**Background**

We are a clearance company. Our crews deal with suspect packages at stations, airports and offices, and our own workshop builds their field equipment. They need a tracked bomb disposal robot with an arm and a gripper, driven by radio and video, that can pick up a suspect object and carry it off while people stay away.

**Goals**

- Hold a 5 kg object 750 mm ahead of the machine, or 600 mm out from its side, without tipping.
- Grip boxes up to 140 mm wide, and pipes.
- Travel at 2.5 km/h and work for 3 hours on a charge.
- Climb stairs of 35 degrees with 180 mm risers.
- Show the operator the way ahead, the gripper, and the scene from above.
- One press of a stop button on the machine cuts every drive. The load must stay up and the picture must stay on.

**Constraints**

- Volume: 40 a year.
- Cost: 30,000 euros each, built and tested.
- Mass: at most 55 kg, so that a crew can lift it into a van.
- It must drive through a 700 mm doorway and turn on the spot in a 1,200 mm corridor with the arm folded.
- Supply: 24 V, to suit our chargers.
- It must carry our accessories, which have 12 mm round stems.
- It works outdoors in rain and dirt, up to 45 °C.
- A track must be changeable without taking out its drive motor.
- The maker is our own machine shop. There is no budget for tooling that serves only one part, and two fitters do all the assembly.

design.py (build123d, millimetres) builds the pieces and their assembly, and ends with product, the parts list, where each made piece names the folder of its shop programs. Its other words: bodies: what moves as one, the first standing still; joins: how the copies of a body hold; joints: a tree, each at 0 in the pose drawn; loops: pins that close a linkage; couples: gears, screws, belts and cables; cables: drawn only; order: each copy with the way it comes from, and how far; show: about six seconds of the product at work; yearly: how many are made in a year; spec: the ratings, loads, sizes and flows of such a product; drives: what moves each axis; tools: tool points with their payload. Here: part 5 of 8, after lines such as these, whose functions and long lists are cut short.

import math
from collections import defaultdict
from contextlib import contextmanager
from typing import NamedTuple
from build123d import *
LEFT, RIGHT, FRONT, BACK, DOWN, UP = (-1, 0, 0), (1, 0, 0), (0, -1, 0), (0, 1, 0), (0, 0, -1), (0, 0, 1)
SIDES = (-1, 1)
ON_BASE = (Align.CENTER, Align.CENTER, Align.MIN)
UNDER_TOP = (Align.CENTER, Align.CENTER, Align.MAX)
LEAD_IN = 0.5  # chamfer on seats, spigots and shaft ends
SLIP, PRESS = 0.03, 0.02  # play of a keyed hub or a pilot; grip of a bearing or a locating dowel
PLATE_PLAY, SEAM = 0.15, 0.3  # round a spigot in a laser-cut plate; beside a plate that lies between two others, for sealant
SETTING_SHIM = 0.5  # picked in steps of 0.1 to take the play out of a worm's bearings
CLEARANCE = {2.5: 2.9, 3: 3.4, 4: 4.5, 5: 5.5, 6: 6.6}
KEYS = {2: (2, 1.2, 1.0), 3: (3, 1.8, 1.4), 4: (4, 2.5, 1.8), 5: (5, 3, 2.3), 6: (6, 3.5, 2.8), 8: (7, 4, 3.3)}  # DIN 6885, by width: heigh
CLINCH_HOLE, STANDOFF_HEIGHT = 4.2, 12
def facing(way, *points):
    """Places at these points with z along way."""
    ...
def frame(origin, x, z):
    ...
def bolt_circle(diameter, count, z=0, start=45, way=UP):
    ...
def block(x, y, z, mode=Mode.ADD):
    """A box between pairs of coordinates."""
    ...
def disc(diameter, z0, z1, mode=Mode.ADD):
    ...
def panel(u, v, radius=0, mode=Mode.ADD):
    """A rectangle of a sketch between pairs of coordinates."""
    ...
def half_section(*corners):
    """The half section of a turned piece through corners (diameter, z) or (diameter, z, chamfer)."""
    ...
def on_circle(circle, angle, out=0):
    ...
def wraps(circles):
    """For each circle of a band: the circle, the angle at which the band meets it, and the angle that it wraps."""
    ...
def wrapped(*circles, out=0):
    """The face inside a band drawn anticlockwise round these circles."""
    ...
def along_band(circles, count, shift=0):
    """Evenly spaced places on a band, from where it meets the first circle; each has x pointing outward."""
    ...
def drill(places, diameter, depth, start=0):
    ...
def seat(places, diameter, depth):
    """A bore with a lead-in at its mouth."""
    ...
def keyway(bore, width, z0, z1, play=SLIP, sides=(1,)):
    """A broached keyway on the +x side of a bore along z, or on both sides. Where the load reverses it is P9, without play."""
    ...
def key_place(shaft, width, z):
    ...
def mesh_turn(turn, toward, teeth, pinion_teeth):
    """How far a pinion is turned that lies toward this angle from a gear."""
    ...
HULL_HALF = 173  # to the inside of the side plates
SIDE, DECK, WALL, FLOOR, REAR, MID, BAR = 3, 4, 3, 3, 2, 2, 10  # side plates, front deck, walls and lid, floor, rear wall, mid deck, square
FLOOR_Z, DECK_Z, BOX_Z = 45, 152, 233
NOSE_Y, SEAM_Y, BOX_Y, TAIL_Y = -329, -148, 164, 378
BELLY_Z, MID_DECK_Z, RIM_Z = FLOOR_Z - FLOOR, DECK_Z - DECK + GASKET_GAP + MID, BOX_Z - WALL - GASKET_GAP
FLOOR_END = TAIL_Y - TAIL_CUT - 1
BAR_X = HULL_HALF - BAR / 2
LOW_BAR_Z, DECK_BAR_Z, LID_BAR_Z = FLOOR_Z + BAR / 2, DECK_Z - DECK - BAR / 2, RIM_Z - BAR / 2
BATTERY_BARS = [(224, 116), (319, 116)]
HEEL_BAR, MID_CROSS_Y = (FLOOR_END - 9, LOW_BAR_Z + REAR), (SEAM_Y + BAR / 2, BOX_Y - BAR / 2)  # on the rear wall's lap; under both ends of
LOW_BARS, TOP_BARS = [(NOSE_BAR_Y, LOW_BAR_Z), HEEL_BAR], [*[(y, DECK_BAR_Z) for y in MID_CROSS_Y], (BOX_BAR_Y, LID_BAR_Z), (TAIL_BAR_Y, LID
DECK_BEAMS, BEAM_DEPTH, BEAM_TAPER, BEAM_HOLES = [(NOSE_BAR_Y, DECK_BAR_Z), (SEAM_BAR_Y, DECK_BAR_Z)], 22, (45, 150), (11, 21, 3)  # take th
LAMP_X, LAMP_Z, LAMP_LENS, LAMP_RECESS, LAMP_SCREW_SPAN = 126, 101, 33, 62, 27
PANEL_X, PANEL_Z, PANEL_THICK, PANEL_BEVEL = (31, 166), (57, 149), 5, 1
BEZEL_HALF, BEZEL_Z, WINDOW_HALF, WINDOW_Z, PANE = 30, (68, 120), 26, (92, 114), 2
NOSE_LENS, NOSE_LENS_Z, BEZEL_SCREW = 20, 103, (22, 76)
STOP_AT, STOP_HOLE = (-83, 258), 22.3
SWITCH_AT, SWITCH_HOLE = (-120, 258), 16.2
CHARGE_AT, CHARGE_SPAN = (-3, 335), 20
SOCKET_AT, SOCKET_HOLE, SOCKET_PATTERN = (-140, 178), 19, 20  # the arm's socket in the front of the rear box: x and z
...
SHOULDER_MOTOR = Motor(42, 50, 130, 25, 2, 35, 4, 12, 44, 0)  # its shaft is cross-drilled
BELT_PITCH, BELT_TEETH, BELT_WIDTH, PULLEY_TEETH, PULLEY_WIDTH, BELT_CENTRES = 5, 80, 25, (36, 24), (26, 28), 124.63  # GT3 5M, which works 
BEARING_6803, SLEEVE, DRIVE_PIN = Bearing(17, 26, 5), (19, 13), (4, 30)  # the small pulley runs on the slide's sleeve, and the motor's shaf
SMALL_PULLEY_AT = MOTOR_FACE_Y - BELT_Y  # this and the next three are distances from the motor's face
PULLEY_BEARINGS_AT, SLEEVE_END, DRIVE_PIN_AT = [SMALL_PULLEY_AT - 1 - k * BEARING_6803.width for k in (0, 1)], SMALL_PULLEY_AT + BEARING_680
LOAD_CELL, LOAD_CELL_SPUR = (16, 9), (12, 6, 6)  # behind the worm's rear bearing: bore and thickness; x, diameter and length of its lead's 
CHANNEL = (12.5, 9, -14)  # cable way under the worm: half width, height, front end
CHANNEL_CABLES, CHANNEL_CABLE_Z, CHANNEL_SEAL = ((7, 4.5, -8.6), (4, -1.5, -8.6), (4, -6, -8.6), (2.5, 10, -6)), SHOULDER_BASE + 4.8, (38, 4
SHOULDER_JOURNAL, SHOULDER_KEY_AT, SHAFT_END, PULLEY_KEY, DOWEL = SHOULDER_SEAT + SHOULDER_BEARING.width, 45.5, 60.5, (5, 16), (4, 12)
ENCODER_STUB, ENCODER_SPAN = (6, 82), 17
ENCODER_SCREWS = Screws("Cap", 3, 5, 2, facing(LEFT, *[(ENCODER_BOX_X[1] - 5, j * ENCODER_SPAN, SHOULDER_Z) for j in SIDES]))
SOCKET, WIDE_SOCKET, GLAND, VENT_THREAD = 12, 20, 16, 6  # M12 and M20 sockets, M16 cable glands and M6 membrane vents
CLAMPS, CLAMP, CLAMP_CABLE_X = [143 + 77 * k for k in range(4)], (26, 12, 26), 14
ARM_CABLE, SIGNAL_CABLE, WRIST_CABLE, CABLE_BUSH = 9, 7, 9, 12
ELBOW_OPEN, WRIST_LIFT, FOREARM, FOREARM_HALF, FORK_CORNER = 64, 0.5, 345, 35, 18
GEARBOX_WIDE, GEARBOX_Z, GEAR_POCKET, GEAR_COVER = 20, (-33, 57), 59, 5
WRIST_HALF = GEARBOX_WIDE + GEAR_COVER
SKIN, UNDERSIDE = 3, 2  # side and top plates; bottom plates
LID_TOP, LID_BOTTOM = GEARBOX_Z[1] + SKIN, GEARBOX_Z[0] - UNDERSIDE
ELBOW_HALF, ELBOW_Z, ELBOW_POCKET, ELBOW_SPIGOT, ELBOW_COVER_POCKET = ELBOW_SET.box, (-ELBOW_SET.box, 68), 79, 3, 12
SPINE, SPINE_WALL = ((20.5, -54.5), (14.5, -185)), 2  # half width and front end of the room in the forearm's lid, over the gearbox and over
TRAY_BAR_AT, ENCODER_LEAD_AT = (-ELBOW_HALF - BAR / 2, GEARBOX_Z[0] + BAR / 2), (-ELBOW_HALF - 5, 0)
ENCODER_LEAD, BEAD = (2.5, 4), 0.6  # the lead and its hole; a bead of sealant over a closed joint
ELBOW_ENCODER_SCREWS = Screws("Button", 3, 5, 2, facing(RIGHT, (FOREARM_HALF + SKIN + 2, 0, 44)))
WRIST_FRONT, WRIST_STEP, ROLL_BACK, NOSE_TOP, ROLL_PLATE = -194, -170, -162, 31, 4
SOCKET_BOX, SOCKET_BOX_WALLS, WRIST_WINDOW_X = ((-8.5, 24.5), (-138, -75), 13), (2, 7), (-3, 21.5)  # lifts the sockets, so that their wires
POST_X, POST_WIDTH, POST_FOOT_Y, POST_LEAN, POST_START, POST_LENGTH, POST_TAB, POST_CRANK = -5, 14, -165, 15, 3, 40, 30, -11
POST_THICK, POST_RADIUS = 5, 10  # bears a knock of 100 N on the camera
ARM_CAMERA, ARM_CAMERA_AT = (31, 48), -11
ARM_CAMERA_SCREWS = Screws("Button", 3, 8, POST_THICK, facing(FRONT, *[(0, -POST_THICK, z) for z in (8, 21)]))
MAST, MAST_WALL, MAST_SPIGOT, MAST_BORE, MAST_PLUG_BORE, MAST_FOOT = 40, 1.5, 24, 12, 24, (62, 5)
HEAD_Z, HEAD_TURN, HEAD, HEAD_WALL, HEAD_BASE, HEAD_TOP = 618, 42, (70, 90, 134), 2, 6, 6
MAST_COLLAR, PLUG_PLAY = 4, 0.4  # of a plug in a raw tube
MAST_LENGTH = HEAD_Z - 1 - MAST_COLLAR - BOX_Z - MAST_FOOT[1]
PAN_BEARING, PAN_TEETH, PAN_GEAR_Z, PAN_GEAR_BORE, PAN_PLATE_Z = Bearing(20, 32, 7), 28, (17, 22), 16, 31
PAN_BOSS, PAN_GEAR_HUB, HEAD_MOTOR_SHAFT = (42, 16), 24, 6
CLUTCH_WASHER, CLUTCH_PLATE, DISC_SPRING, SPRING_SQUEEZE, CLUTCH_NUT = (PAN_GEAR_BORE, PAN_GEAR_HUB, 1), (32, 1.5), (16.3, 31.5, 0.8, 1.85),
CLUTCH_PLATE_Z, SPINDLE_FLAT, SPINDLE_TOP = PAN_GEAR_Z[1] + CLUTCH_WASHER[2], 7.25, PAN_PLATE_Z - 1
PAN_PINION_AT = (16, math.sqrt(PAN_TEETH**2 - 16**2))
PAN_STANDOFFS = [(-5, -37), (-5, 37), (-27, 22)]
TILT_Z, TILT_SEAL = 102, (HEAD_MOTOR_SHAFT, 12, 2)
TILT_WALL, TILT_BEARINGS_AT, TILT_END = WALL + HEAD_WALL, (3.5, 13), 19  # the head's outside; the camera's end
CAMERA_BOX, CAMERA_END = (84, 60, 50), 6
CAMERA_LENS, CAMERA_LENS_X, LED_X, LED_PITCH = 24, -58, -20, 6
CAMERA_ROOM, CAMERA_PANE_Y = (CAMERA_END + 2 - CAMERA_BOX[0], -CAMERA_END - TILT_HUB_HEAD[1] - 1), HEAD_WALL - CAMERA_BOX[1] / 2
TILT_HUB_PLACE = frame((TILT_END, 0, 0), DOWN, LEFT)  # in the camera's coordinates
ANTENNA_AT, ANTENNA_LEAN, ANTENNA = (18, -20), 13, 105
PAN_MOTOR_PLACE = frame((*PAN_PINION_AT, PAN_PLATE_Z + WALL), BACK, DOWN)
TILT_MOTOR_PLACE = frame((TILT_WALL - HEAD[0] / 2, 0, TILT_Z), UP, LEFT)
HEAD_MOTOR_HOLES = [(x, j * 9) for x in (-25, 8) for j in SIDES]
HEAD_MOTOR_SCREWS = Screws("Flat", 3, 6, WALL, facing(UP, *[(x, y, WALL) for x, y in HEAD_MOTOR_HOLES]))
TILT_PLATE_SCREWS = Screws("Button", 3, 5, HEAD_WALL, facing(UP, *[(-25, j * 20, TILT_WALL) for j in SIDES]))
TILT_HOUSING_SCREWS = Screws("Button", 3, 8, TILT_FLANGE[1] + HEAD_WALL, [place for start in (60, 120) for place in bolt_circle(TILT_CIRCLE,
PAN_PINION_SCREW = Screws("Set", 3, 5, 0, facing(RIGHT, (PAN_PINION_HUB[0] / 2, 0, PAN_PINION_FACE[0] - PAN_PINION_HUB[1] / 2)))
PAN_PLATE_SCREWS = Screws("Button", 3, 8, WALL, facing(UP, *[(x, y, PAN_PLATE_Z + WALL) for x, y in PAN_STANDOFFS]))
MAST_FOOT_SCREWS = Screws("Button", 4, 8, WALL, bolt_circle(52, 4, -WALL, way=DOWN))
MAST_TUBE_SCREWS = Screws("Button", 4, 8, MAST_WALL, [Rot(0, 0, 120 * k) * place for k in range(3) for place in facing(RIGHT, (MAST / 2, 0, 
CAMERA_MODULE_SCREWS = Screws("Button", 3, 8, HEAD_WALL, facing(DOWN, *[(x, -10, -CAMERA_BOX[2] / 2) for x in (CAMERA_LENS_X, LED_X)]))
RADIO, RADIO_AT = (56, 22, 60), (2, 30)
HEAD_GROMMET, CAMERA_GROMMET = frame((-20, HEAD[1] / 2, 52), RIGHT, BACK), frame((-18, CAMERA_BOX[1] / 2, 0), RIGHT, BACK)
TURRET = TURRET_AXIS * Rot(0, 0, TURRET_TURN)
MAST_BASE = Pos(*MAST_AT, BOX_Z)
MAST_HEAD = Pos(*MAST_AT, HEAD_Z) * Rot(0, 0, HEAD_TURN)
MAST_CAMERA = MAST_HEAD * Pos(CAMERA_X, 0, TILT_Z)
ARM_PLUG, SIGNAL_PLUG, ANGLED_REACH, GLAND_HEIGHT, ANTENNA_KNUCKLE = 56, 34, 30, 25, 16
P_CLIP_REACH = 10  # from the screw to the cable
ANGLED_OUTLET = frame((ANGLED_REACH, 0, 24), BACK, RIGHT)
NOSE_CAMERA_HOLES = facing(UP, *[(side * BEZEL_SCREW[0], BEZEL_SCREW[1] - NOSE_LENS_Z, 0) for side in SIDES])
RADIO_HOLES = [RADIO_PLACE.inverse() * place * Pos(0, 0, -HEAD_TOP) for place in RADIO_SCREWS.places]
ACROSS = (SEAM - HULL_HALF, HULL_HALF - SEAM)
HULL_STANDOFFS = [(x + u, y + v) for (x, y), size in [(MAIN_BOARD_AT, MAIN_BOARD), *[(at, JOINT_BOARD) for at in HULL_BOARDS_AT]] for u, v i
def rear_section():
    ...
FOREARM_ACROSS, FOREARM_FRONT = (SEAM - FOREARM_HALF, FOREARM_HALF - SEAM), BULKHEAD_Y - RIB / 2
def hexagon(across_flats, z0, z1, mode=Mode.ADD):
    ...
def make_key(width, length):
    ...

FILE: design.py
def make_motor_shaft(motor):
    start, end = motor.pilot_height + 4, motor.shaft_length - 2.5
    with BuildPart() as shaft:
        revolve(half_section((0, -10), (motor.shaft, -10), (motor.shaft, motor.shaft_length, LEAD_IN), (0, motor.shaft_length)), Axis.Z)
        if motor.key:
            add(key_place(motor.shaft, motor.key, (start + end) / 2) * make_key(motor.key, end - start))
        else:
            drill(facing(RIGHT, (motor.shaft / 2, 0, DRIVE_PIN_AT)), DRIVE_PIN[0] + 0.1, motor.shaft)
    return shaft.part


def make_head_motor():
    """A worm gear motor: its face lies on z = 0 and its can along -x."""
    with BuildPart() as case:
        with BuildSketch():
            panel((-31.5, 14.5), (-16, 16), 3)
        extrude(amount=-25)
        with BuildSketch(Plane.YZ.offset(-31.5)):
            with Locations((0, -12.5)):
                Circle(12.2)
        extrude(amount=-31)
        disc(HEAD_MOTOR_SHAFT + 0.1, -20, 1, Mode.SUBTRACT)
        drill(facing(UP, *[(x, y, 0) for x, y in HEAD_MOTOR_HOLES]), 3, 5)
    return case.part


def make_head_motor_shaft():
    with BuildPart() as shaft:
        revolve(half_section((0, -20), (HEAD_MOTOR_SHAFT, -20), (HEAD_MOTOR_SHAFT, 14, 0.4), (0, 14)), Axis.Z)
        block((2.5, 4), (-3, 3), (3, 14), Mode.SUBTRACT)
    return shaft.part


def pulley_radius(teeth):
    return teeth * BELT_PITCH / math.tau


BELT_PATH = [(0, 0, pulley_radius(PULLEY_TEETH[0])), (0, BELT_CENTRES, pulley_radius(PULLEY_TEETH[1]))]
LARGE_PULLEY_TURN = math.radians(90 + SHOULDER_LEAN * SHOULDER_SET.teeth)
BELT_PLACES = along_band(BELT_PATH, BELT_TEETH, (LARGE_PULLEY_TURN - wraps(BELT_PATH)[0][1]) * BELT_PATH[0][2] % BELT_PITCH)
SMALL_PULLEY_TURN = max(BELT_PLACES, key=lambda place: place.position.Y).orientation.Z + 90
BELT_LAND, BELT_BACK = 0.57, 1.17  # 5M, inside and outside the pitch line


def pulley_teeth(teeth, width):
    outside = pulley_radius(teeth) - BELT_LAND
    with BuildSketch() as face:
        Circle(outside)
        with PolarLocations(outside - 0.6, teeth):
            Circle(1.6, mode=Mode.SUBTRACT)
    extrude(face.sketch, amount=width / 2, both=True)
    return outside


def make_large_pulley():
    """A set screw lies opposite the keyway. It has no flanges, so that the belt slides on."""
    width = PULLEY_WIDTH[0]
    with BuildPart() as pulley:
        outside = pulley_teeth(PULLEY_TEETH[0], width)
        disc(BIG_WORM_STUB + SLIP, -width, width, Mode.SUBTRACT)
        keyway(BIG_WORM_STUB, PULLEY_KEY[0], -width, width)
        drill(facing(LEFT, (-outside, 0, 0)), 4, outside)
    return pulley.part


def make_small_pulley():
    """Its two bearings lie under the middle of the belt; its bore stands clear of the motor's shaft."""
    half, floor = PULLEY_WIDTH[1] / 2, SLEEVE_END - SMALL_PULLEY_AT
    with BuildPart() as pulley:
        outside = pulley_teeth(PULLEY_TEETH[1], 2 * half)
        for side in SIDES:
            disc(2 * outside + 5, *sorted((side * half, side * (half - 1.2))))
        seat(facing(DOWN, (0, 0, -half)), BEARING_6803.light_seat, half + floor)
        disc(BEARING_6803.outside - 3, floor, floor + 1, Mode.SUBTRACT)
        disc(SHOULDER_MOTOR.shaft + 0.5, -half, half, Mode.SUBTRACT)
        drill(facing(RIGHT, (outside, 0, DRIVE_PIN_AT - SMALL_PULLEY_AT)), DRIVE_PIN[0] - PRESS, 2 * outside)
    return pulley.part


def make_belt():
    with BuildPart() as belt:
        with BuildSketch():
            add(wrapped(*BELT_PATH, out=BELT_BACK))
            add(wrapped(*BELT_PATH, out=-BELT_LAND), mode=Mode.SUBTRACT)
            with Locations(*BELT_PLACES):
                Polygon((0, -1.4), (0, 1.4), (-1.6, 1.3), (-2.5, 0.6), (-2.5, -0.6), (-1.6, -1.3), align=None)
        extrude(amount=BELT_WIDTH / 2, both=True)
    return belt.part


def make_track():
    """Corded rubber, with cleats outside and a row of lugs inside."""
    places = along_band([(y, z, radius + CORD) for y, z, radius in TRACK_PATH], TRACK_CLEATS)

    def tooth(sizes, root, way):
        base, tip, height = sizes
        Polygon((0, -base / 2), (root, -base / 2), (root + way * height, -tip / 2), (root + way * height, tip / 2), (root, base / 2), (0, base / 2), align=None)

    with BuildPart() as track:
        with BuildSketch(Plane.YZ):
            add(wrapped(*TRACK_PATH, out=CARCASS))
            add(wrapped(*TRACK_PATH), mode=Mode.SUBTRACT)
            with Locations(*places):
                tooth(CLEAT, CARCASS - CORD, 1)
        extrude(amount=TRACK_WIDTH / 2, both=True)
        with BuildSketch(Plane.YZ), Locations(*[place * Rot(0, 0, 180) for place in places]):
            tooth(LUG, CORD, 1)
        extrude(amount=LUG_WIDTH / 2, both=True)
    return track.part


def make_shoulder_encoder():
    with BuildPart() as case:
        with BuildSketch():
            SlotCenterToCenter(2 * ENCODER_SPAN, 7)
            with Locations(*[(side * ENCODER_SPAN, 0) for side in SIDES]):
                Circle(CLEARANCE[3] / 2, mode=Mode.SUBTRACT)
        extrude(amount=ENCODER_SCREWS.grip)
        disc(26, 0, 11)
        disc(10.2, 0, 11, Mode.SUBTRACT)
    return case.part


def make_load_cell():
    """A ring with its amplifier inside; its back lies on z = 0, and its lead leaves by a spur with an O-ring."""
    (bore, thick), (x, spur, length) = LOAD_CELL, LOAD_CELL_SPUR
    with BuildPart() as cell:
        revolve(half_section((bore, 0), (TAPER_BEARING.outside - SLIP, 0, 0.3), (TAPER_BEARING.outside - SLIP, thick, 0.3), (bore, thick)), Axis.Z)
        with Locations((x, 0, 0)):
            disc(spur, -length, 0)
    return cell.part


def make_elbow_encoder():
    """A hollow-shaft encoder with a torque arm along +x, and its lead in a spur along +y."""
    reach = ELBOW_ENCODER_SCREWS.places[0].position.Z
    with BuildPart() as case:
        with BuildSketch():
            add(wrapped((0, 0, 22), (reach, 0, 5)))
            with Locations((reach, 0)):
                Circle(CLEARANCE[3] / 2, mode=Mode.SUBTRACT)
        extrude(amount=ELBOW_ENCODER_SCREWS.grip)
        disc(52, 0, 12)
        block((-5, 5), (0, 5 - ENCODER_LEAD_AT[0]), (0, 7))
        disc(38.2, 0, 12, Mode.SUBTRACT)
    return case.part


# ======================================================================== bought pieces: electrics
def make_battery():
    with BuildPart() as pack:
        with BuildSketch():
            RectangleRounded(*BATTERY[:2], 6)
        extrude(amount=BATTERY[2])
        block((40, 70), (-BATTERY[1] / 2 - 8, 0), (12, 28))
    return pack.part


def make_inline_socket(width, length):
    """Its adhesive back lies on y = 0, and its plug comes from +z and latches behind the ramp."""
    with BuildPart() as socket:
        block((-width / 2, width / 2), (0, INLINE_THICK), (-length, 0))
        block((1.5 - width / 2, width / 2 - 1.5), (2, INLINE_THICK - 2), (-INLINE_NOSE - 0.5, 0), Mode.SUBTRACT)
        with BuildSketch(Plane.YZ), Locations((INLINE_THICK, 0)):
            Polygon((0, 0), (0, -3), (LATCH_BARB + 0.1, -3), (LATCH_BARB + 0.1, -2), align=None)
        extrude(amount=3, both=True)
    return socket.part


def make_inline_plug(width):
    with BuildPart() as plug:
        block((-width / 2, width / 2), (1, INLINE_THICK), (0, INLINE_PLUG))
        block((1.6 - width / 2, width / 2 - 1.6), (2.1, INLINE_THICK - 2.1), (-INLINE_NOSE, 0))
        with BuildSketch(Plane.YZ), Locations((INLINE_THICK, 0)):
            back, root = LATCH_BARB + 0.2, INLINE_PLUG - 4
            Polygon((0, INLINE_PLUG), (0, root), (back, root), (back, -3.1), (0.1, -3.1), (0.1, -4), (back, -6), (back + 1.2, -6), (back + 1.2, INLINE_PLUG), align=None)
        extrude(amount=3, both=True)
    return plug.part


def make_battery_pad():
    """As squeezed between a wall at z = 0 and the battery."""
    with BuildPart() as pad:
        Box(*BATTERY_PAD[:2], BATTERY_AT[1] - BATTERY[1] / 2 - BOX_Y - WALL, align=ON_BASE)
    return pad.part


def unit_base(length, width, holes):
    with BuildSketch() as base:
        RectangleRounded(length, width, 3)
        with Locations(*holes):
            Circle(CLEARANCE[4] / 2, mode=Mode.SUBTRACT)
    extrude(base.sketch, amount=UNIT_FOOT)


def make_track_driver():
    length, width, height = DRIVER
    with BuildPart() as driver:
        unit_base(length, width, board_holes((length - 4, width - 4)))
        block((14 - length / 2, length / 2 - 14), (-width / 2, width / 2), (0, height - 12))
        with BuildSketch(), GridLocations(8, 1, 11, 1):
            Rectangle(2, width - 30)
        extrude(amount=height)
    return driver.part


def make_contactor():
    with BuildPart() as contactor:
        unit_base(2 * RELAY_SPAN + 12, 30, [(side * RELAY_SPAN, 0) for side in SIDES])
        disc(34, 0, 48)
        with Locations(*[(side * 9, 0, 0) for side in SIDES]):
            disc(6, 48, 56)
    return contactor.part


def make_fuse_holder():
    with BuildPart() as holder:
        unit_base(2 * RELAY_SPAN + 12, 20, [(side * RELAY_SPAN, 0) for side in SIDES])
        block((-16, 16), (-9, 9), (0, 20))
    return holder.part


def make_lamp():
    """Three LEDs in reflectors; its flange lies behind the nose plate at z = 0."""
    face = WALL + PANEL_THICK
    with BuildPart() as lamp:
        revolve(half_section((0, -26), (44, -26, 1), (44, -6), (63, -6), (63, 0), (LAMP_LENS, 0), (LAMP_LENS, face, LEAD_IN), (LAMP_LENS - 4, face), (LAMP_LENS - 4, face - 1), (0, face - 1)), Axis.Z)
        with Locations(*bolt_circle(15, 3, face - 1, 0)):
            Cone(2, 6.2, 5, align=UNDER_TOP, mode=Mode.SUBTRACT)
        drill(facing(UP, *[(side * LAMP_SCREW_SPAN, 0, 0) for side in SIDES]), 3, 6)
    return lamp.part


def make_nose_camera():
    """Its face lies behind the nose plate at z = 0, and y points up."""
    with BuildPart() as camera:
        with BuildSketch():
            panel((-27, 27), (BEZEL_SCREW[1] - NOSE_LENS_Z - 6, 16), 3)
        extrude(amount=-18)
        disc(NOSE_LENS, 0, WALL - 0.5)
        drill(facing(UP, (0, 0, WALL - 0.5)), NOSE_LENS - 6, 1)
        drill(NOSE_CAMERA_HOLES, 3, 10)
    return camera.part


def make_arm_camera():
    """A barrel with a ring of LEDs; z points where it looks, and its foot lies on y = 0."""
    (outside, length), start = ARM_CAMERA, ARM_CAMERA_AT
    front = start + length
    with BuildPart() as camera:
        revolve(Pos(0, outside / 2, 0) * half_section((0, start), (outside - 3, start, 4), (outside - 3, front - 20), (outside, front - 20, LEAD_IN), (outside, front, 0.8), (outside - 5, front),
                                                      (outside - 5, front - 3), (0, front - 3)), Axis((0, outside / 2, 0), UP))
        block((-5, 5), (0, 4), (0, POST_TAB - 4))
        drill([place * Pos(0, 0, -POST_THICK) for place in ARM_CAMERA_SCREWS.places], 3, 4.5)
    return camera.part


def make_arm_camera_face():
    """The lens and its ring of LEDs."""
    with BuildPart() as face:
        disc(ARM_CAMERA[0] - 5, 0, 1)
        revolve(half_section((0, 1), (13, 1), (13, 2.4, 0.8), (0, 2.4)), Axis.Z)
        with Locations(*bolt_circle(19.5, 12, 1)):
            Cone(1.8, 1, 1.6, align=ON_BASE)
    return face.part


def make_mast_camera():
    """Zoom camera and LED array in one module, which slides into the camera tube."""
    front, floor = CAMERA_PANE_Y + PANE + 0.5, HEAD_WALL - CAMERA_BOX[2] / 2
    with BuildPart() as module:
        block(CAMERA_ROOM, (front, 4), (floor, 19))
        drill(facing(FRONT, (CAMERA_LENS_X, front, 0)), CAMERA_LENS - 4, 2)
        drill([place * Pos(0, 0, -HEAD_WALL) for place in CAMERA_MODULE_SCREWS.places], 3, 8)
    return module.part


def make_radio():
    with BuildPart() as radio:
        with BuildSketch():
            RectangleRounded(*RADIO[:2], 2)
        extrude(amount=-RADIO[2])
        drill(RADIO_HOLES, 3, 6)
    return radio.part


def make_antenna_base():
    with BuildPart() as base:
        disc(8, -HEAD_TOP, 0)
        hexagon(13, 0, 6)
        revolve(half_section((0, 6), (12, 6), (12, ANTENNA_KNUCKLE, 1), (0, ANTENNA_KNUCKLE)), Axis.Z)
    return base.part


def make_antenna():
    """A whip on a knuckle, which stands on z = 0."""
    with BuildPart() as whip:
        disc(9, 0, 8)
        with Locations((0, 0, 8)):
            Sphere(4.6)
        lean = Pos(0, 0, 8) * Rot(0, -ANTENNA_LEAN, 0)
        revolve(lean * half_section((0, 0), (7, 0), (7, 12), (5, 24), (3.5, ANTENNA - ANTENNA_KNUCKLE - 8, 1), (0, ANTENNA - ANTENNA_KNUCKLE - 8)), Axis(lean))
    return whip.part


def make_panel_switch(head, height, thread):
    """Its head stands on the panel at z = 0, and its contact block hangs below."""
    with BuildPart() as switch:
        revolve(half_section((0, -36), (thread - 2, -36, 1), (thread - 2, -14), (thread, -14), (thread, 0), (head - 3, 0), (head - 3, height / 2), (head, height / 2), (head, height, height / 5), (0, height)), Axis.Z)
    return switch.part


def socket_body(holes):
    disc(SOCKET_HOLE - 0.4, -14, 0)
    disc(18, 0, 13)
    drill(facing(UP, (0, 0, 13)), 14, 8)
    drill(facing(UP, *[(x, y, SOCKET_SCREWS.grip) for x, y in holes]), CLEARANCE[3], SOCKET_SCREWS.grip)


def make_arm_socket():
    with BuildPart() as socket:
        with BuildSketch():
            RectangleRounded(SOCKET_PATTERN + 7, SOCKET_PATTERN + 7, 3)
        extrude(amount=SOCKET_SCREWS.grip)
        socket_body([(i * SOCKET_PATTERN / 2, j * SOCKET_PATTERN / 2) for i in SIDES for j in SIDES])
    return socket.part


def make_charge_socket():
    with BuildPart() as socket:
        with BuildSketch():
            RectangleRounded(26, 2 * CHARGE_SPAN + 10, 4)
        extrude(amount=CHARGE_SCREWS.grip)
        socket_body([(0, j * CHARGE_SPAN) for j in SIDES])
    return socket.part


def make_socket_cap():
    with BuildPart() as cap:
        revolve(half_section((18, 5), (22, 5), (22, 16, 1), (0, 16), (0, 13), (18, 13)), Axis.Z)
    return cap.part


def make_arm_plug():
    with BuildPart() as plug:
        revolve(half_section((18, 5), (22, 5), (22, 22, 1), (19, 22), (19, 40), (13, ARM_PLUG), (0, ARM_PLUG), (0, 13), (18, 13)), Axis.Z)
    return plug.part


def make_signal_socket(thread):
    with BuildPart() as socket:
        disc(thread, -8, 12)
        hexagon(thread + 2, 0, 3)
        drill(facing(UP, (0, 0, 12)), thread - 4, 7)
    return socket.part


def make_signal_plug(thread, angled):
    """Screws onto its socket; the angled one leads its cable along +x."""
    ring, body = thread + 3, thread + 1
    with BuildPart() as plug:
        revolve(half_section((thread, 5), (ring, 5, LEAD_IN), (ring, 17, LEAD_IN), (body, 17), (body, SIGNAL_PLUG - 3), (body - 4, SIGNAL_PLUG), (0, SIGNAL_PLUG), (0, 12), (thread, 12)), Axis.Z)
        if angled:
            revolve(ANGLED_OUTLET * half_section((0, -ANGLED_REACH), (12.5, -ANGLED_REACH), (12.5, -4), (10, 0), (0, 0)), Axis(ANGLED_OUTLET))
    return plug.part


def make_vent_plug():
    with BuildPart() as vent:
        disc(VENT_THREAD, -7, 0)
        hexagon(10, 0, 3)
        revolve(half_section((0, 3), (9.5, 3), (9.5, 6, 1), (0, 6)), Axis.Z)
    return vent.part


def make_cable_bush():
    """Slit, so that it goes round a cable that has its plugs on."""
    with BuildPart() as bush:
        disc(CABLE_BUSH, 0, CLAMP[1])
        disc(ARM_CABLE, 0, CLAMP[1], Mode.SUBTRACT)
        block((-CABLE_BUSH, 0), (-0.25, 0.25), (0, CLAMP[1]), Mode.SUBTRACT)
    return bush.part

def make_p_clip():
    """Lies on a rail at z = 0, with its eye along y at +x."""
    eye = SIGNAL_CABLE / 2 + 0.1
    with BuildPart() as clip:
        with BuildSketch(Plane.XZ):
            panel((-4, P_CLIP_REACH), (0, 1.6))
            with Locations((P_CLIP_REACH, eye + 0.8)):
                Circle(eye + 0.8)
                Circle(eye, mode=Mode.SUBTRACT)
        extrude(amount=5, both=True)
        disc(CLEARANCE[3], 0, 2, Mode.SUBTRACT)
    return clip.part


def make_gland():
    with BuildPart() as gland:
        revolve(half_section((10, -8), (GLAND, -8), (GLAND, 0), (15.2, 0), (15.2, 5.5), (21.2, 5.5), (21.2, 20), (15.2, GLAND_HEIGHT), (10, GLAND_HEIGHT)), Axis.Z)
        hexagon(19, 0, 3.5)
        disc(10, 0, 3.5, Mode.SUBTRACT)
    return gland.part


def make_cable_seal():
    """A slit insert in the mouth of the shoulder's cable way."""
    with BuildPart() as seal:
        block((-CHANNEL[0], CHANNEL[0]), CHANNEL_SEAL, (SHOULDER_BASE, SHOULDER_BASE + CHANNEL[1] + 0.8))
        for diameter, x, _ in CHANNEL_CABLES:
            drill(facing(BACK, (x, CHANNEL_SEAL[1], CHANNEL_CABLE_Z)), diameter + 0.1, CHANNEL_SEAL[1] - CHANNEL_SEAL[0])
    return seal.part


def make_hull_sealant():
    """Fills the seams of floor, nose, front deck and rear wall."""
    nose, under_deck = (NOSE_Y, NOSE_Y + WALL), DECK_Z - DECK
    with BuildPart() as sealant:
        for x in (-HULL_HALF, ACROSS[1]):
            with BuildSketch(Plane.YZ.offset(x)):
                add(rear_section())
                panel((NOSE_Y, FLOOR_END), (BELLY_Z, FLOOR_Z))
                panel(nose, (FLOOR_Z, under_deck))
                panel((NOSE_Y, SEAM_Y), (under_deck, DECK_Z))
            extrude(amount=SEAM, dir=RIGHT)
        for y, z in ((nose, (FLOOR_Z, FLOOR_Z + SEAM)), (nose, (under_deck - SEAM, under_deck)), ((FLOOR_END, FLOOR_END + 1), (BELLY_Z, FLOOR_Z))):
            block((-HULL_HALF, HULL_HALF), y, z)
    return sealant.part


def make_box_sealant():
    """Fills an upright seam of the box front."""
    with BuildPart() as sealant:
        block((-SEAM / 2, SEAM / 2), (BOX_Y, BOX_Y + WALL), (DECK_BAR_Z - BAR / 2, RIM_Z))
    return sealant.part


def make_forearm_sealant():
    """Fills the seams of lid and tray and the gaps beside the ridge, and covers the joints of the bulkhead and the lid's rear edge."""
    low, top = GEARBOX_Z
    with BuildPart() as sealant:
        with BuildSketch(Plane.XZ.offset(-FOREARM_FRONT)):
            panel((-FOREARM_HALF, FOREARM_HALF), (low - BEAD, top + BEAD))
            panel((BEAD - FOREARM_HALF, FOREARM_HALF - BEAD), (low + BEAD, top - BEAD), mode=Mode.SUBTRACT)
        extrude(amount=BEAD)
        block((-FOREARM_HALF, FOREARM_HALF), (-ELBOW_HALF - SEAM, -ELBOW_HALF), (LID_BOTTOM, low))
        for side in SIDES:
            seam = (side * FOREARM_ACROSS[1], side * FOREARM_HALF)
            block(seam, (FOREARM_FRONT, ELBOW_HALF), (top, LID_TOP))
            block(seam, (FOREARM_FRONT, -ELBOW_HALF), (LID_BOTTOM, low))
            block((side * GEARBOX_WIDE, side * FOREARM_HALF), (ELBOW_HALF, ELBOW_HALF + BEAD), (top - BEAD, top + BEAD))
            block((side * GEARBOX_WIDE, side * SPINE[0][0]), (ELBOW_HALF - SKIN, ELBOW_HALF), (top, ELBOW_Z[1]))
    return sealant.part


def make_wrist_sealant():
    """Fills the seams of lid and underside, covers their rear joints, and runs round the socket box."""
    low, top = GEARBOX_Z
    with BuildPart() as sealant:
        with BuildSketch(Plane.XZ.offset(-GEARBOX_HALF)):
            panel((-WRIST_HALF - BEAD, WRIST_HALF + BEAD), (low - BEAD, top + BEAD))
            panel((BEAD - WRIST_HALF, WRIST_HALF - BEAD), (low + BEAD, top - SEAM), mode=Mode.SUBTRACT)
        extrude(amount=-BEAD)
        for side in SIDES:
            seam = (side * (WRIST_HALF - SEAM), side * WRIST_HALF)
            block(seam, (WRIST_STEP, GEARBOX_HALF), (top, LID_TOP))
            block(seam, (WRIST_FRONT, GEARBOX_HALF), (LID_BOTTOM, low))
        with BuildSketch(Plane.XY.offset(LID_TOP)):
            panel(*[(first - BEAD, last + BEAD) for first, last in SOCKET_BOX[:2]], 3 + BEAD)
            panel(*SOCKET_BOX[:2], 3, Mode.SUBTRACT)
        extrude(amount=BEAD)
    return sealant.part


def make_plug_sealant(width, depth):
    """Fills the mouth of the gap round a plug in a rectangular tube, whose end lies on z = 0."""
    inside = (width - 2 * HEAD_WALL, depth - 2 * HEAD_WALL)
    with BuildPart() as sealant:
        with BuildSketch():
            Rectangle(*inside)
            RectangleRounded(inside[0] - PLUG_PLAY, inside[1] - PLUG_PLAY, 1, mode=Mode.SUBTRACT)
        extrude(amount=-1.2)
    return sealant.part


def make_grommet(bore, hole, wall=2, lip=1.5):
    """The wall's outer face lies on z = 0."""
    with BuildPart() as grommet:
        revolve(half_section((bore, -wall - lip), (hole + 2 * lip, -wall - lip, LEAD_IN), (hole + 2 * lip, -wall), (hole, -wall), (hole, 0), (hole + 2 * lip, 0), (hole + 2 * lip, lip, LEAD_IN), (bore, lip)), Axis.Z)
    return grommet.part


# ======================================================================== where every copy goes, in the order of assembly
# Keys (P9), seals, cable bushes and clinched parts are tight by their own sizes, which are drawn as nominal and joined as "press"
# Inner rings on the aluminium axles, the roll shaft and the pan spindle are a push fit against a shoulder, also joined as "press"
# The drive shafts and the tilt hub slide into their inner rings, with an anaerobic retaining compound of medium strength, which stops the rings creeping and parts for service
PLACES, BODIES, JOINS, STEPS = defaultdict(list), defaultdict(list), [], [[]]


def xyz(vector):
    return [round(value, 9) for value in vector]


def pointing(place, way=UP):
    return xyz((place * Pos(*way)).position - place.position)


def enter(name, body, place):
    PLACES[name].append(place)
    BODIES[body].append(f"{name}-{len(PLACES[name])}")
    return BODIES[body][-1]


def step(copies, place, way, travel, **more):
    STEPS[-1].append({"put": copies, **({} if {"path", "in_place"} & more.keys() else {"from": pointing(place, way), "travel": travel}), **more})


def put(name, body, place=Location(), way=UP, travel=60, on=None, by="press", **more):
    """One copy, which comes from way in its own coordinates and may be joined to another."""
    copy = enter(name, body, place)
    step([copy], place, way, travel, **more)
    if on:
        JOINS.append([copy, on, by])
    return copy


def put_unit(fixed, moving, way=UP, travel=60, **more):
    """The two parts of a bought unit, each as (name, body, place)."""
    pair = [enter(*fixed), enter(*moving)]
    step(pair, fixed[2], way, travel, **more)
    return pair


def put_bearing(name, place, way, housing, shaft, travel=60, on_shaft="press"):
    """Housing and shaft are each a body and the copy that the ring is joined to; a ring that only slides in has none."""
    rings = put_unit((f"{name} outer ring", housing[0], place), (f"{name} inner ring", shaft[0], place), way, travel)
    JOINS.extend([ring, seat_copy, by] for ring, (_, seat_copy), by in zip(rings, (housing, shaft), ("press", on_shaft)) if seat_copy)
    return rings


def fasten(body, *patterns, over=(), deep=2):
    """Over: the further moves of screws that come in between the walls; deep: how far down a hole they lie."""
    for screws in patterns:
        by_way = defaultdict(list)
        for place in screws.places:
            by_way[tuple(pointing(place))].append(enter(f"{screws.kind} screw M{screws.size}x{screws.length}", body, place))
        for way, names in by_way.items():
            out = xyz(Vector(way) * (screws.length + deep))
            STEPS[-1].append({"put": names, **({"path": [out, *over]} if over else {"from": list(way), "travel": screws.length + deep})})


@contextmanager
def group(name, place=Location(), way=UP, travel=100, **more):
    """What is put meanwhile is built aside, and then goes in as one."""
    STEPS.append([])
    yield
    steps = STEPS.pop()
    STEPS[-1].append({"group": name, "steps": steps})
    step([f"@{name}"], place, way, travel, **more)


def put_key(body, shaft_copy, shaft_place, shaft, key, z, inside=False):
    """Inside: the key comes in through the seal's seat, after the cover."""
    place = shaft_place * key_place(shaft, key[0], z)
    way_in = {"path": [pointing(place, (0, 0, KEYS[key[0]][1] + 0.5)), pointing(shaft_place, (0, 0, math.copysign(key[1] + 5, z)))]} if inside else {}
    return put("Key {0}x{1}".format(*key), body, place, UP, 12, on=shaft_copy, **way_in)


def put_board(name, size, body, place):
    put(name, body, place * Pos(0, 0, STANDOFF_HEIGHT), UP, 30)
    fasten(body, board_screws(size).at(place * Pos(0, 0, STANDOFF_HEIGHT)))


def put_standoffs(body, plate, places):
    for place in places:
        put("Clinch standoff", body, place, DOWN, 15, on=plate)


def put_with_nut(name, nut, body, place, wall):
    """A gland, socket or switch through a wall, with its nut behind."""
    put(name, body, place, UP, 50)
    put(nut, body, place * Pos(0, 0, -wall) * Rot(180, 0, 0), UP, 45)


def put_gasket(name, screws, **way_in):
    """With a stop sleeve in each of its holes."""
    put(name, "hull", **way_in)
    for place in screws.places:
        put("Gasket stop", "hull", place * Pos(0, 0, -screws.grip), UP, 8)


def station(side, y, z):
    """An axle's place in the middle of a track, with z pointing outward."""
    return frame((side * TRACK_X, y, z), BACK, (side, 0, 0))


def put_flange(hand, place, way, shaft_copy):
    with group(f"bearing flange {len(PLACES['Bearing flange']) + 1}", place, way, 20):
        flange = put("Bearing flange", "hull", place)
        put_bearing("Bearing 6904", place, DOWN, ("hull", flange), (f"{hand} sprocket", shaft_copy), 15, on_shaft="glue")
        put("Seal 25x33x4", "hull", place * Pos(0, 0, FLANGE_THICK - DRIVE_SEAL[2]), UP, 8, on=flange)


def screwed_in(gears, worm_place):
    """A worm goes into its throated wheel along its own thread."""
    return {"lead": round(gears.lead, 4), "at": xyz(worm_place.position)}


def put_worm(name, gears, box, turn, body, housing, worm_body, motor):
    """Worm, bearings, end cap and gear motor, after the wheel; box is the place of the gearbox. The small worm has room to pass its wheel and drop into mesh."""
    place, (motor_end, cap_end) = box * gears.worm_place(turn), [box * end for end in worm_ends(gears)]
    way_in = {"path": [pointing(box, (0, 0, 4)), pointing(place, (0, 0, 90))]} if name == "Small worm" else screwed_in(gears, place)
    worm = put(name, worm_body, place, UP, 90, **way_in)
    for end in (motor_end, cap_end):
        put_bearing("Bearing 7002", end * Pos(0, 0, -WORM_CAP_RECESS), DOWN, (body, housing), (worm_body, worm), 15)
    with group(f"{worm_body} cap", cap_end, DOWN, 10):
        put("Worm end cap", body, cap_end)
        put("Shim 22x32x0.5", body, cap_end * Pos(0, 0, -WORM_CAP_RECESS - SETTING_SHIM), UP, 10)
    with group(f"{worm_body} drive", motor_end, DOWN, 30):
        put("Motor flange", body, motor_end)
        pair = put_unit((motor, body, motor_end * Pos(0, 0, -WORM_CAP) * Rot(0, 0, 45)), (f"{motor} shaft", worm_body, place * Pos(0, 0, -gears.box - WORM_CAP)), DOWN, 30)
        fasten(body, WORM_MOTOR_SCREWS.at(motor_end))
    fasten(body, WORM_CAP_SCREWS.at(motor_end, cap_end))
    return worm, pair


def put_joint_wheel(box, place, body, output, cover_name, shaft_name, wheel_name, bearing_name, shim_name, bearing, seat_x, seal, seal_x, stub, keys, key_at):
    """The wheel of the elbow or the wrist on its shaft, between both covers; the shaft belongs to the other link."""
    shaft, ends, covers = f"{shaft_name}-1", (place * Rot(180, 0, 0), place), []
    for side, end, flip in zip(SIDES, ends, (Rot(0, 0, 180), Location())):
        if side > 0:
            with group(wheel_name.lower(), place, UP, 100):
                put(shaft_name, output, place)
                put_key(output, shaft, place, bearing.bore, keys[0], 0)
                wheel = put(wheel_name, output, place, UP, 90)
                for shim_end in ends:
                    put(shim_name, output, shim_end * Pos(0, 0, seat_x - SHIM), UP, 60)
        with group(f"{cover_name.lower()} {side:+}", box * flip, RIGHT, 60):
            covers.append(put(cover_name, body, box * flip))
            put_bearing(bearing_name, end * Pos(0, 0, seat_x), DOWN, (body, covers[-1]), (output, shaft), 15)
    for side, end, cover in zip(SIDES, ends, covers):
        put_key(output, shaft, place, stub, keys[1], side * key_at, inside=True)
        put("Seal {}x{}x{}".format(*seal), body, end * Pos(0, 0, seal_x - seal[2]), UP, 40, on=cover)
    return wheel


# ------------------------------------------------------------------------ hull
floor_copy = put("Floor", "hull")
put_standoffs("hull", floor_copy, [Pos(x, y, BELLY_Z) for x, y in HULL_STANDOFFS])
for x, y in UNIT_STUDS:
    put("Clinch stud", "hull", Pos(x, y, BELLY_Z), DOWN, 15, on=floor_copy)
for side in SIDES:
    put("Floor bar", "hull", Pos(side * BAR_X, 0, LOW_BAR_Z))
put("Cross bar", "hull", Pos(0, *LOW_BARS[0]))
for place in FLOOR_BEAM_PLACES:
    put("Floor beam", "hull", place)
fasten("hull", FLOOR_SCREWS, FLOOR_BEAM_SCREWS.at(*FLOOR_BEAM_PLACES))
rear_copy = put("Rear wall", "hull")
put("Cross bar", "hull", Pos(0, *HEEL_BAR))
fasten("hull", HEEL_SCREWS)
LUG_TURN = wraps(TRACK_PATH)[0][1]  # where the track meets the sprocket, a lug lies in a notch
RUNNING = {hand: {"x": side * TRACK_X, "hub": frame((side * TRACK_X, *SPROCKET[:2]), (0, math.cos(LUG_TURN), math.sin(LUG_TURN)), (side, 0, 0)), "shaft": f"Drive shaft-{k + 1}"}
           for k, (side, hand) in enumerate(zip(SIDES, ("left", "right")))}
for side, (hand, gear) in zip(SIDES, RUNNING.items()):
    inner = station(side, *SPROCKET[:2]) * Pos(0, 0, -FRAME_GAP / 2)
    with group(f"hull side {side:+}", way=(side, 0, 0), travel=TRACK_MOTOR.length + 10):
        put("Side plate", "hull", Pos(side * (HULL_HALF + SIDE / 2) - SIDE / 2, 0, 0))
        for name, z in (*[(name, SIDE_BARS[name][0]) for name in ("Front bar", "Mid bar", "Lid bar")], ("Corner bar", 0)):
            put(name, "hull", Pos(side * BAR_X, 0, z), (-side, 0, 0), 20)
            fasten("hull", SIDE_BAR_SCREWS[name].on(side))
        put_flange(hand, inner, UP, gear["shaft"])
        put("Shim 26x37x1", "hull", inner * Pos(0, 0, -SHIM), DOWN, 10)  # the motor's pilot holds the outer ring through it, and stands clear of the inner ring
        gear["motor"] = put_unit(("Track motor", "hull", inner * Pos(0, 0, -SIDE)), ("Track motor shaft", f"{hand} sprocket", gear["hub"] * Pos(0, 0, -FRAME_GAP / 2 - SIDE)), DOWN, 40)
        fasten("hull", FLANGE_SCREWS.at(inner))
    fasten("hull", SIDE_BAR_SCREWS["Floor bar"].on(side), FLOOR_BEAM_END_SCREWS.at(*FLOOR_BEAM_PLACES).on(side), bar_screws(LOW_BARS).on(side))
for y, z in BATTERY_BARS[::-1]:
    put("Cross bar", "hull", Pos(0, y, z), FRONT, y - NOSE_Y + BAR)
    fasten("hull", bar_screws([(y, z)]))
for name, stations in (("Cross bar", TOP_BARS), ("Deck beam", DECK_BEAMS)):
    for y, z in stations:
        put(name, "hull", Pos(0, y, z), UP, 120)
        fasten("hull", bar_screws([(y, z)]))
fasten("hull", REAR_WALL_SCREWS)

# ------------------------------------------------------------------------ running gear
# The endless track slides on from the side, with the front axle drawn back. Its lugs pass no wheel: the outer drum, the outer half of the front wheel and the rollers follow it.
FOOT_NORMAL = (RAMP_NORMAL % math.tau + 1.5 * math.pi) / 2  # at the foot of the ramp, midway between ramp and floor
for side, (hand, gear) in zip(SIDES, RUNNING.items()):
    outward, drive, hub, front = (side, 0, 0), f"{hand} sprocket", gear["hub"], station(side, *IDLER[:2])
    outer, idlers, rollers = station(side, *SPROCKET[:2]) * Pos(0, 0, FRAME_GAP / 2) * Rot(180, 0, 45), [], []

    def put_idler(name, place):
        body = f"{hand} {name} idler"
        with group(body, place, UP, 40):
            idlers.append(put("Idler", body, place))
            put_bearing("Bearing 3806", place * Pos(0, 0, IDLER_SEAT), UP, (body, idlers[-1]), ("hull", axle), 30)
        put("Circlip 30", "hull", place * Pos(0, 0, IDLER_SEAT + IDLER_BEARING.width), UP, 25, on=axle, by="snap")

    put("Drive shaft", drive, hub, UP, 40)
    put("Sprocket drum", drive, hub * Rot(180, 0, 0), DOWN, 80)
    sprocket = put("Sprocket disc", drive, hub)
    for at in STAYS:
        put("Axle", "hull", station(side, *at), UP, 20)
    put("Tension block", "hull", Pos(side * TRACK_X, TENSION_Y, IDLER[1]), outward, 20)
    put("Ramp runner", "hull", Pos(side * (FRAME_X + RUNNER / 2) - RUNNER / 2, 0, 0), outward, 20)
    fasten("hull", STAY_SCREWS.on(side), RUNNER_INNER_SCREWS.on(side))
    with group(f"{hand} front wheel", front, UP, 20):
        axle = put("Idler axle", "hull", front)
        put_idler("inner", front * Rot(180, 0, 0))
    fasten("hull", IDLER_INNER_SCREWS.on(side))
    with group(f"{hand} tensioner", Location(), BACK, 90):
        put("Tension bolt", "hull", facing(BACK, (side * TRACK_X, IDLER[0] + 17 + TENSION_BOLT, IDLER[1]))[0])
        put("Tension lock nut", "hull", facing(BACK, (side * TRACK_X, TENSION_Y + TENSION_BLOCK[0] / 2, IDLER[1]))[0], DOWN, 95)
    track = put("Track", "hull", Pos(side * TRACK_X, 0, 0), outward, 90)
    put("Sprocket drum", drive, hub)
    fasten(drive, DRUM_SCREWS.at(hub))
    put_flange(hand, outer, DOWN, gear["shaft"])
    put_idler("outer", front)
    for k, at in enumerate(ROAD_ROLLERS):
        body, place = f"{hand} roller {k + 1}", station(side, *at)
        over_the_lugs = (0, 0, LUG[2] + 2) if k else (0, *on_circle((0, 0, -LUG[2] - 4), FOOT_NORMAL))
        with group(body, path=[*([] if k else [[side * 3, 0, 0]]), xyz(over_the_lugs), [side * 90, 0, 0]]):
            put("Axle", "hull", place)
            rollers.append(put("Roller", body, place, UP, 80))
            for flip in (Location(), Rot(180, 0, 0)):
                put_bearing("Bearing 6801", place * flip * Pos(0, 0, ROLLER_END - ROLLER_BEARING.width), UP, (body, rollers[-1]), ("hull", None), 10)
                put("Shim 12x18x1", "hull", place * flip * Pos(0, 0, FRAME_GAP / 2 - SHIM), UP, 5)
        fasten("hull", ROLLER_SCREWS[k].on(side))
    with group(f"{hand} outer frame", Location(), outward, 30):
        put("Outer plate", "hull", Pos(side * (OUTER_X + OUTER / 2) - OUTER / 2, 0, 0))
        put("Ramp runner", "hull", Pos(side * (OUTER_X - RUNNER / 2) - RUNNER / 2, 0, 0), (-side, 0, 0), 20)
        fasten("hull", RUNNER_OUTER_SCREWS.on(side))
        for y, z in HANDLES:
            for j in SIDES:
                put("Handle ferrule", "hull", frame((side * (OUTER_X + OUTER), y + j * HANDLE_SPAN / 2, z), BACK, outward), UP, 10)
            put("Handle", "hull", frame((side * (OUTER_X + OUTER + FERRULE_FLOOR), y, z), BACK, outward), UP, 20)
        fasten("hull", HANDLE_SCREWS.on(side))
    put("Hub cap", "hull", outer, DOWN, 10)
    fasten("hull", HUB_CAP_SCREWS.at(outer), OUTER_SCREWS.on(side), IDLER_OUTER_SCREWS.on(side))
    gear.update(sprocket=sprocket, track=track, idlers=idlers, rollers=rollers)

# ------------------------------------------------------------------------ nose, tail and electrics
put("Nose plate", "hull", travel=220)
fasten("hull", NOSE_SCREWS)
for side, name in zip(SIDES, ("Left lamp panel", "Right lamp panel")):
    put(name, "hull", way=FRONT, travel=20)
    put("Lamp", "hull", frame((side * LAMP_X, NOSE_Y + WALL, LAMP_Z), UP, FRONT), path=[[0, 25, 0], [0, 0, 200]])
put("Nose camera", "hull", frame((0, NOSE_Y + WALL, NOSE_LENS_Z), RIGHT, FRONT), DOWN, 20)
put("Nose window", "hull", way=FRONT, travel=20)
put("Nose bezel", "hull", way=FRONT, travel=20)
fasten("hull", PANEL_SCREWS, LAMP_SCREWS, BEZEL_SCREWS)
front_copy = put("Box front", "hull", travel=100)
fasten("hull", BOX_FRONT_SCREWS)
fasten("hull", BOX_FOOT_SCREWS, over=[[0, 10, 0], [0, 0, 120]])
for wall_copy, y, inward in ((front_copy, BOX_Y + WALL, BACK), (rear_copy, TAIL_Y - REAR, FRONT)):
    put("Battery pad", "hull", frame((0, y, BATTERY_PAD_Z), RIGHT, inward), on=wall_copy, by="glue", path=[xyz(Vector(inward) * 20), [0, 0, 100]])
INLINE_SOCKETS = {name: put(f"{name} lead socket", "hull", INLINE_PLACES[name], on=front_copy, by="glue", path=[[0, 15, 0], [0, 0, 100]]) for name in INLINE_X}
battery_copy = put("Battery", "hull", Pos(*BATTERY_AT), UP, 130)
for y, _ in BATTERY_BARS:
    put("Battery strap", "hull", Pos(0, y, 0), UP, 130)
    fasten("hull", STRAP_SCREWS.at(Pos(0, y, 0)))
INLINE_SOCKETS["Charge"] = put("Charge guard", "hull", INLINE_PLACES["Charge"], BACK, on=battery_copy, by="glue")
put("Track driver", "hull", Pos(*DRIVER_AT, FLOOR_Z), UP, 200)
put("Contactor", "hull", Pos(*CONTACTOR_AT, FLOOR_Z), UP, 200)
put("Fuse holder", "hull", Pos(*FUSE_AT, FLOOR_Z), UP, 200)
for x, y in UNIT_STUDS:
    put("Lock nut M4", "hull", Pos(x, y, FLOOR_Z + UNIT_FOOT), UP, 12)
put_board("Main board", MAIN_BOARD, "hull", Pos(*MAIN_BOARD_AT, BELLY_Z))
for at in HULL_BOARDS_AT:
    put_board("Joint board", JOINT_BOARD, "hull", Pos(*at, BELLY_Z))

# ------------------------------------------------------------------------ turret
with group("turret drive", travel=150):
    housing_copy = put("Turret housing", "hull", TURRET_BASE)
    put_unit(("Slewing bearing outer ring", "hull", TURRET_AXIS * Pos(0, 0, SLEW_Z)), ("Slewing bearing inner ring", "turret", TURRET * Pos(0, 0, SLEW_Z)), UP, 20)
    fasten("hull", SLEW_SCREWS.at(TURRET_AXIS))
    put("Wheel carrier", "turret", TURRET, DOWN, 70)
    turret_wheel = put("Turret wheel", "turret", TURRET * Pos(0, 0, TURRET_WORM_Z), DOWN, 35)
    fasten("turret", TURRET_WHEEL_SCREWS.at(TURRET))
    turret_worm, turret_motor = put_worm("Small worm", TURRET_SET, TURRET_BASE * TURRET_GEARS, TURRET_TURN - TURRET_BASE_TURN, "hull", housing_copy, "turret worm", "Turret motor")
    cover_copy = put("Turret cover", "hull", TURRET_BASE, DOWN, 10)
    put("Turret grommet", "hull", TURRET_AXIS * Pos(0, 0, TURRET_BOTTOM), DOWN, 10, on=cover_copy, by="snap")
    fasten("hull", TURRET_COVER_SCREWS.at(TURRET_BASE))
    deck_copy = put("Front deck", "hull", travel=10)
    fasten("hull", TURRET_DECK_SCREWS.at(TURRET_BASE))
    put("Seal 55x63x5", "hull", TURRET_AXIS * Pos(0, 0, (TURRET_TOP + DECK_Z - TURRET_SEAL[2]) / 2), UP, 10, on=deck_copy)
    table_copy = put("Turntable", "turret", TURRET, UP, 20)
    fasten("turret", TURNTABLE_SCREWS.at(TURRET))
fasten("hull", FRONT_DECK_SCREWS, DECK_PLUGS)
put("Hull sealant", "hull", on=floor_copy, by="glue", in_place="poured")
for side in SIDES:
    put("Box sealant", "hull", Pos(side * (HULL_HALF - SEAM / 2), 0, 0), on=front_copy, by="glue", in_place="poured")
put_gasket("Deck gasket", MID_DECK_SCREWS, path=[[0, 0, 20], [0, -5, 0], [0, 0, 80]])
ARM_SOCKET_PLACE = frame((SOCKET_AT[0], BOX_Y, SOCKET_AT[1]), RIGHT, FRONT)
put("Arm socket", "hull", ARM_SOCKET_PLACE, UP, 20)
fasten("hull", SOCKET_SCREWS)

# ------------------------------------------------------------------------ rear lid and camera mast
put_gasket("Lid gasket", LID_SCREWS, travel=20)
for name, socket_copy in INLINE_SOCKETS.items():  # the lid's leads are plugged in while it hangs over the box on their service loops
    put(f"{name} lead plug", "hull", INLINE_PLACES[name], on=socket_copy, by="snap", path=[pointing(INLINE_PLACES[name], (0, 0, INLINE_NOSE + 2)), [0, 13, 0], [0, 0, 70]])

with group("rear lid", travel=60):
    lid_copy = put("Box lid", "hull")
    put("Mast grommet", "hull", MAST_BASE, UP, 10, on=lid_copy, by="snap")
    put_with_nut("Stop button", "Stop button nut", "hull", Pos(*STOP_AT, BOX_Z), WALL)
    put_with_nut("Power switch", "Power switch nut", "hull", Pos(*SWITCH_AT, BOX_Z), WALL)
    put("Charge socket", "hull", Pos(*CHARGE_AT, BOX_Z), UP, 20)
    put("Socket cap", "hull", Pos(*CHARGE_AT, BOX_Z), UP, 12)
    put("Mast foot", "hull", MAST_BASE, UP, 10)
    fasten("hull", CHARGE_SCREWS, MAST_FOOT_SCREWS.at(MAST_BASE))
fasten("hull", LID_SCREWS)
MAST_TUBE, SPINDLE = MAST_BASE * Pos(0, 0, MAST_FOOT[1]), Pos(*MAST_AT, HEAD_Z)
put("Mast tube", "hull", MAST_TUBE, UP, 30)
spindle_copy = put("Pan spindle", "hull", SPINDLE, UP, 30)
fasten("hull", MAST_TUBE_SCREWS.at(MAST_TUBE, MAST_TUBE * Pos(0, 0, MAST_LENGTH - MAST_SPIGOT)))
with group("head base", travel=40):
    base_copy = put("Head base", "head", MAST_HEAD)
    for z in (PAN_BEARING.width, 0):
        put_bearing("Bearing 6804", MAST_HEAD * Pos(0, 0, z), DOWN, ("head", base_copy), ("hull", spindle_copy), 20)
put("Clutch washer", "hull", SPINDLE * Pos(0, 0, 2 * PAN_BEARING.width), UP, 25)
pan_gear = put("Pan gear", "hull", SPINDLE, UP, 25)
SPRING_Z = CLUTCH_PLATE_Z + CLUTCH_PLATE[1]
for name, z in (("Clutch washer", PAN_GEAR_Z[1]), ("Clutch plate", CLUTCH_PLATE_Z), ("Disc spring", SPRING_Z), ("Clutch nut", SPRING_Z + DISC_SPRING[3] - SPRING_SQUEEZE)):
    put(name, "hull", SPINDLE * Pos(0, 0, z), UP, 15)
for x, y in PAN_STANDOFFS:
    put("Hexagon standoff", "head", MAST_HEAD * Pos(x, y, HEAD_BASE), UP, 10)
PINION_TOWARD = HEAD_TURN + math.degrees(math.atan2(PAN_PINION_AT[1], PAN_PINION_AT[0]))
PAN_PINION = Pos((MAST_HEAD * PAN_MOTOR_PLACE).position) * Rot(0, 0, mesh_turn(0, PINION_TOWARD, PAN_TEETH, PAN_TEETH)) * Rot(180, 0, 0)
with group("pan drive", path=[pointing(SPINDLE, (*on_circle((0, 0, 4), math.radians(PINION_TOWARD)), 0)), [0, 0, 30]]):
    put("Pan plate", "head", MAST_HEAD)
    pan_motor = put_unit(("Head motor", "head", MAST_HEAD * PAN_MOTOR_PLACE), ("Head motor shaft", "pan pinion", PAN_PINION), DOWN, 20)
    fasten("head", HEAD_MOTOR_SCREWS.at(MAST_HEAD * PAN_MOTOR_PLACE))
    pan_pinion = put("Pan pinion", "pan pinion", PAN_PINION, UP, 15)
    fasten("pan pinion", PAN_PINION_SCREW.at(PAN_PINION))
fasten("head", PAN_PLATE_SCREWS.at(MAST_HEAD))
TILT_AXIS, TRUNNION = MAST_HEAD * TILT_MOTOR_PLACE, MAST_CAMERA * TILT_HUB_PLACE
with group("head shell", travel=70):
    shell_copy = put("Head tube", "head", MAST_HEAD)
    with group("tilt drive", path=[pointing(MAST_HEAD, (16, 0, 0)), [0, 0, 100]]):
        plate_copy = put("Tilt plate", "head", TILT_AXIS)
        put("Seal 6x12x2", "head", TILT_AXIS * Pos(0, 0, (WALL - TILT_SEAL[2]) / 2), UP, 10, on=plate_copy)
        tilt_motor = put_unit(("Head motor", "head", TILT_AXIS), ("Head motor shaft", "camera", TRUNNION), DOWN, 20)
        fasten("head", HEAD_MOTOR_SCREWS.at(TILT_AXIS))
    fasten("head", TILT_PLATE_SCREWS.at(TILT_AXIS))
    with group("tilt bearings", TILT_AXIS, UP, 20):
        housing_copy = put("Tilt housing", "head", TILT_AXIS)
        for at, way in zip(TILT_BEARINGS_AT, (DOWN, UP)):
            put_bearing("Bearing 6803", TILT_AXIS * Pos(0, 0, at), way, ("head", housing_copy), ("camera", "Tilt hub-1"), 10, on_shaft="glue")
    fasten("head", TILT_HOUSING_SCREWS.at(TILT_AXIS))
    put("Cable grommet", "head", MAST_HEAD * HEAD_GROMMET, UP, 10, on=shell_copy, by="snap")
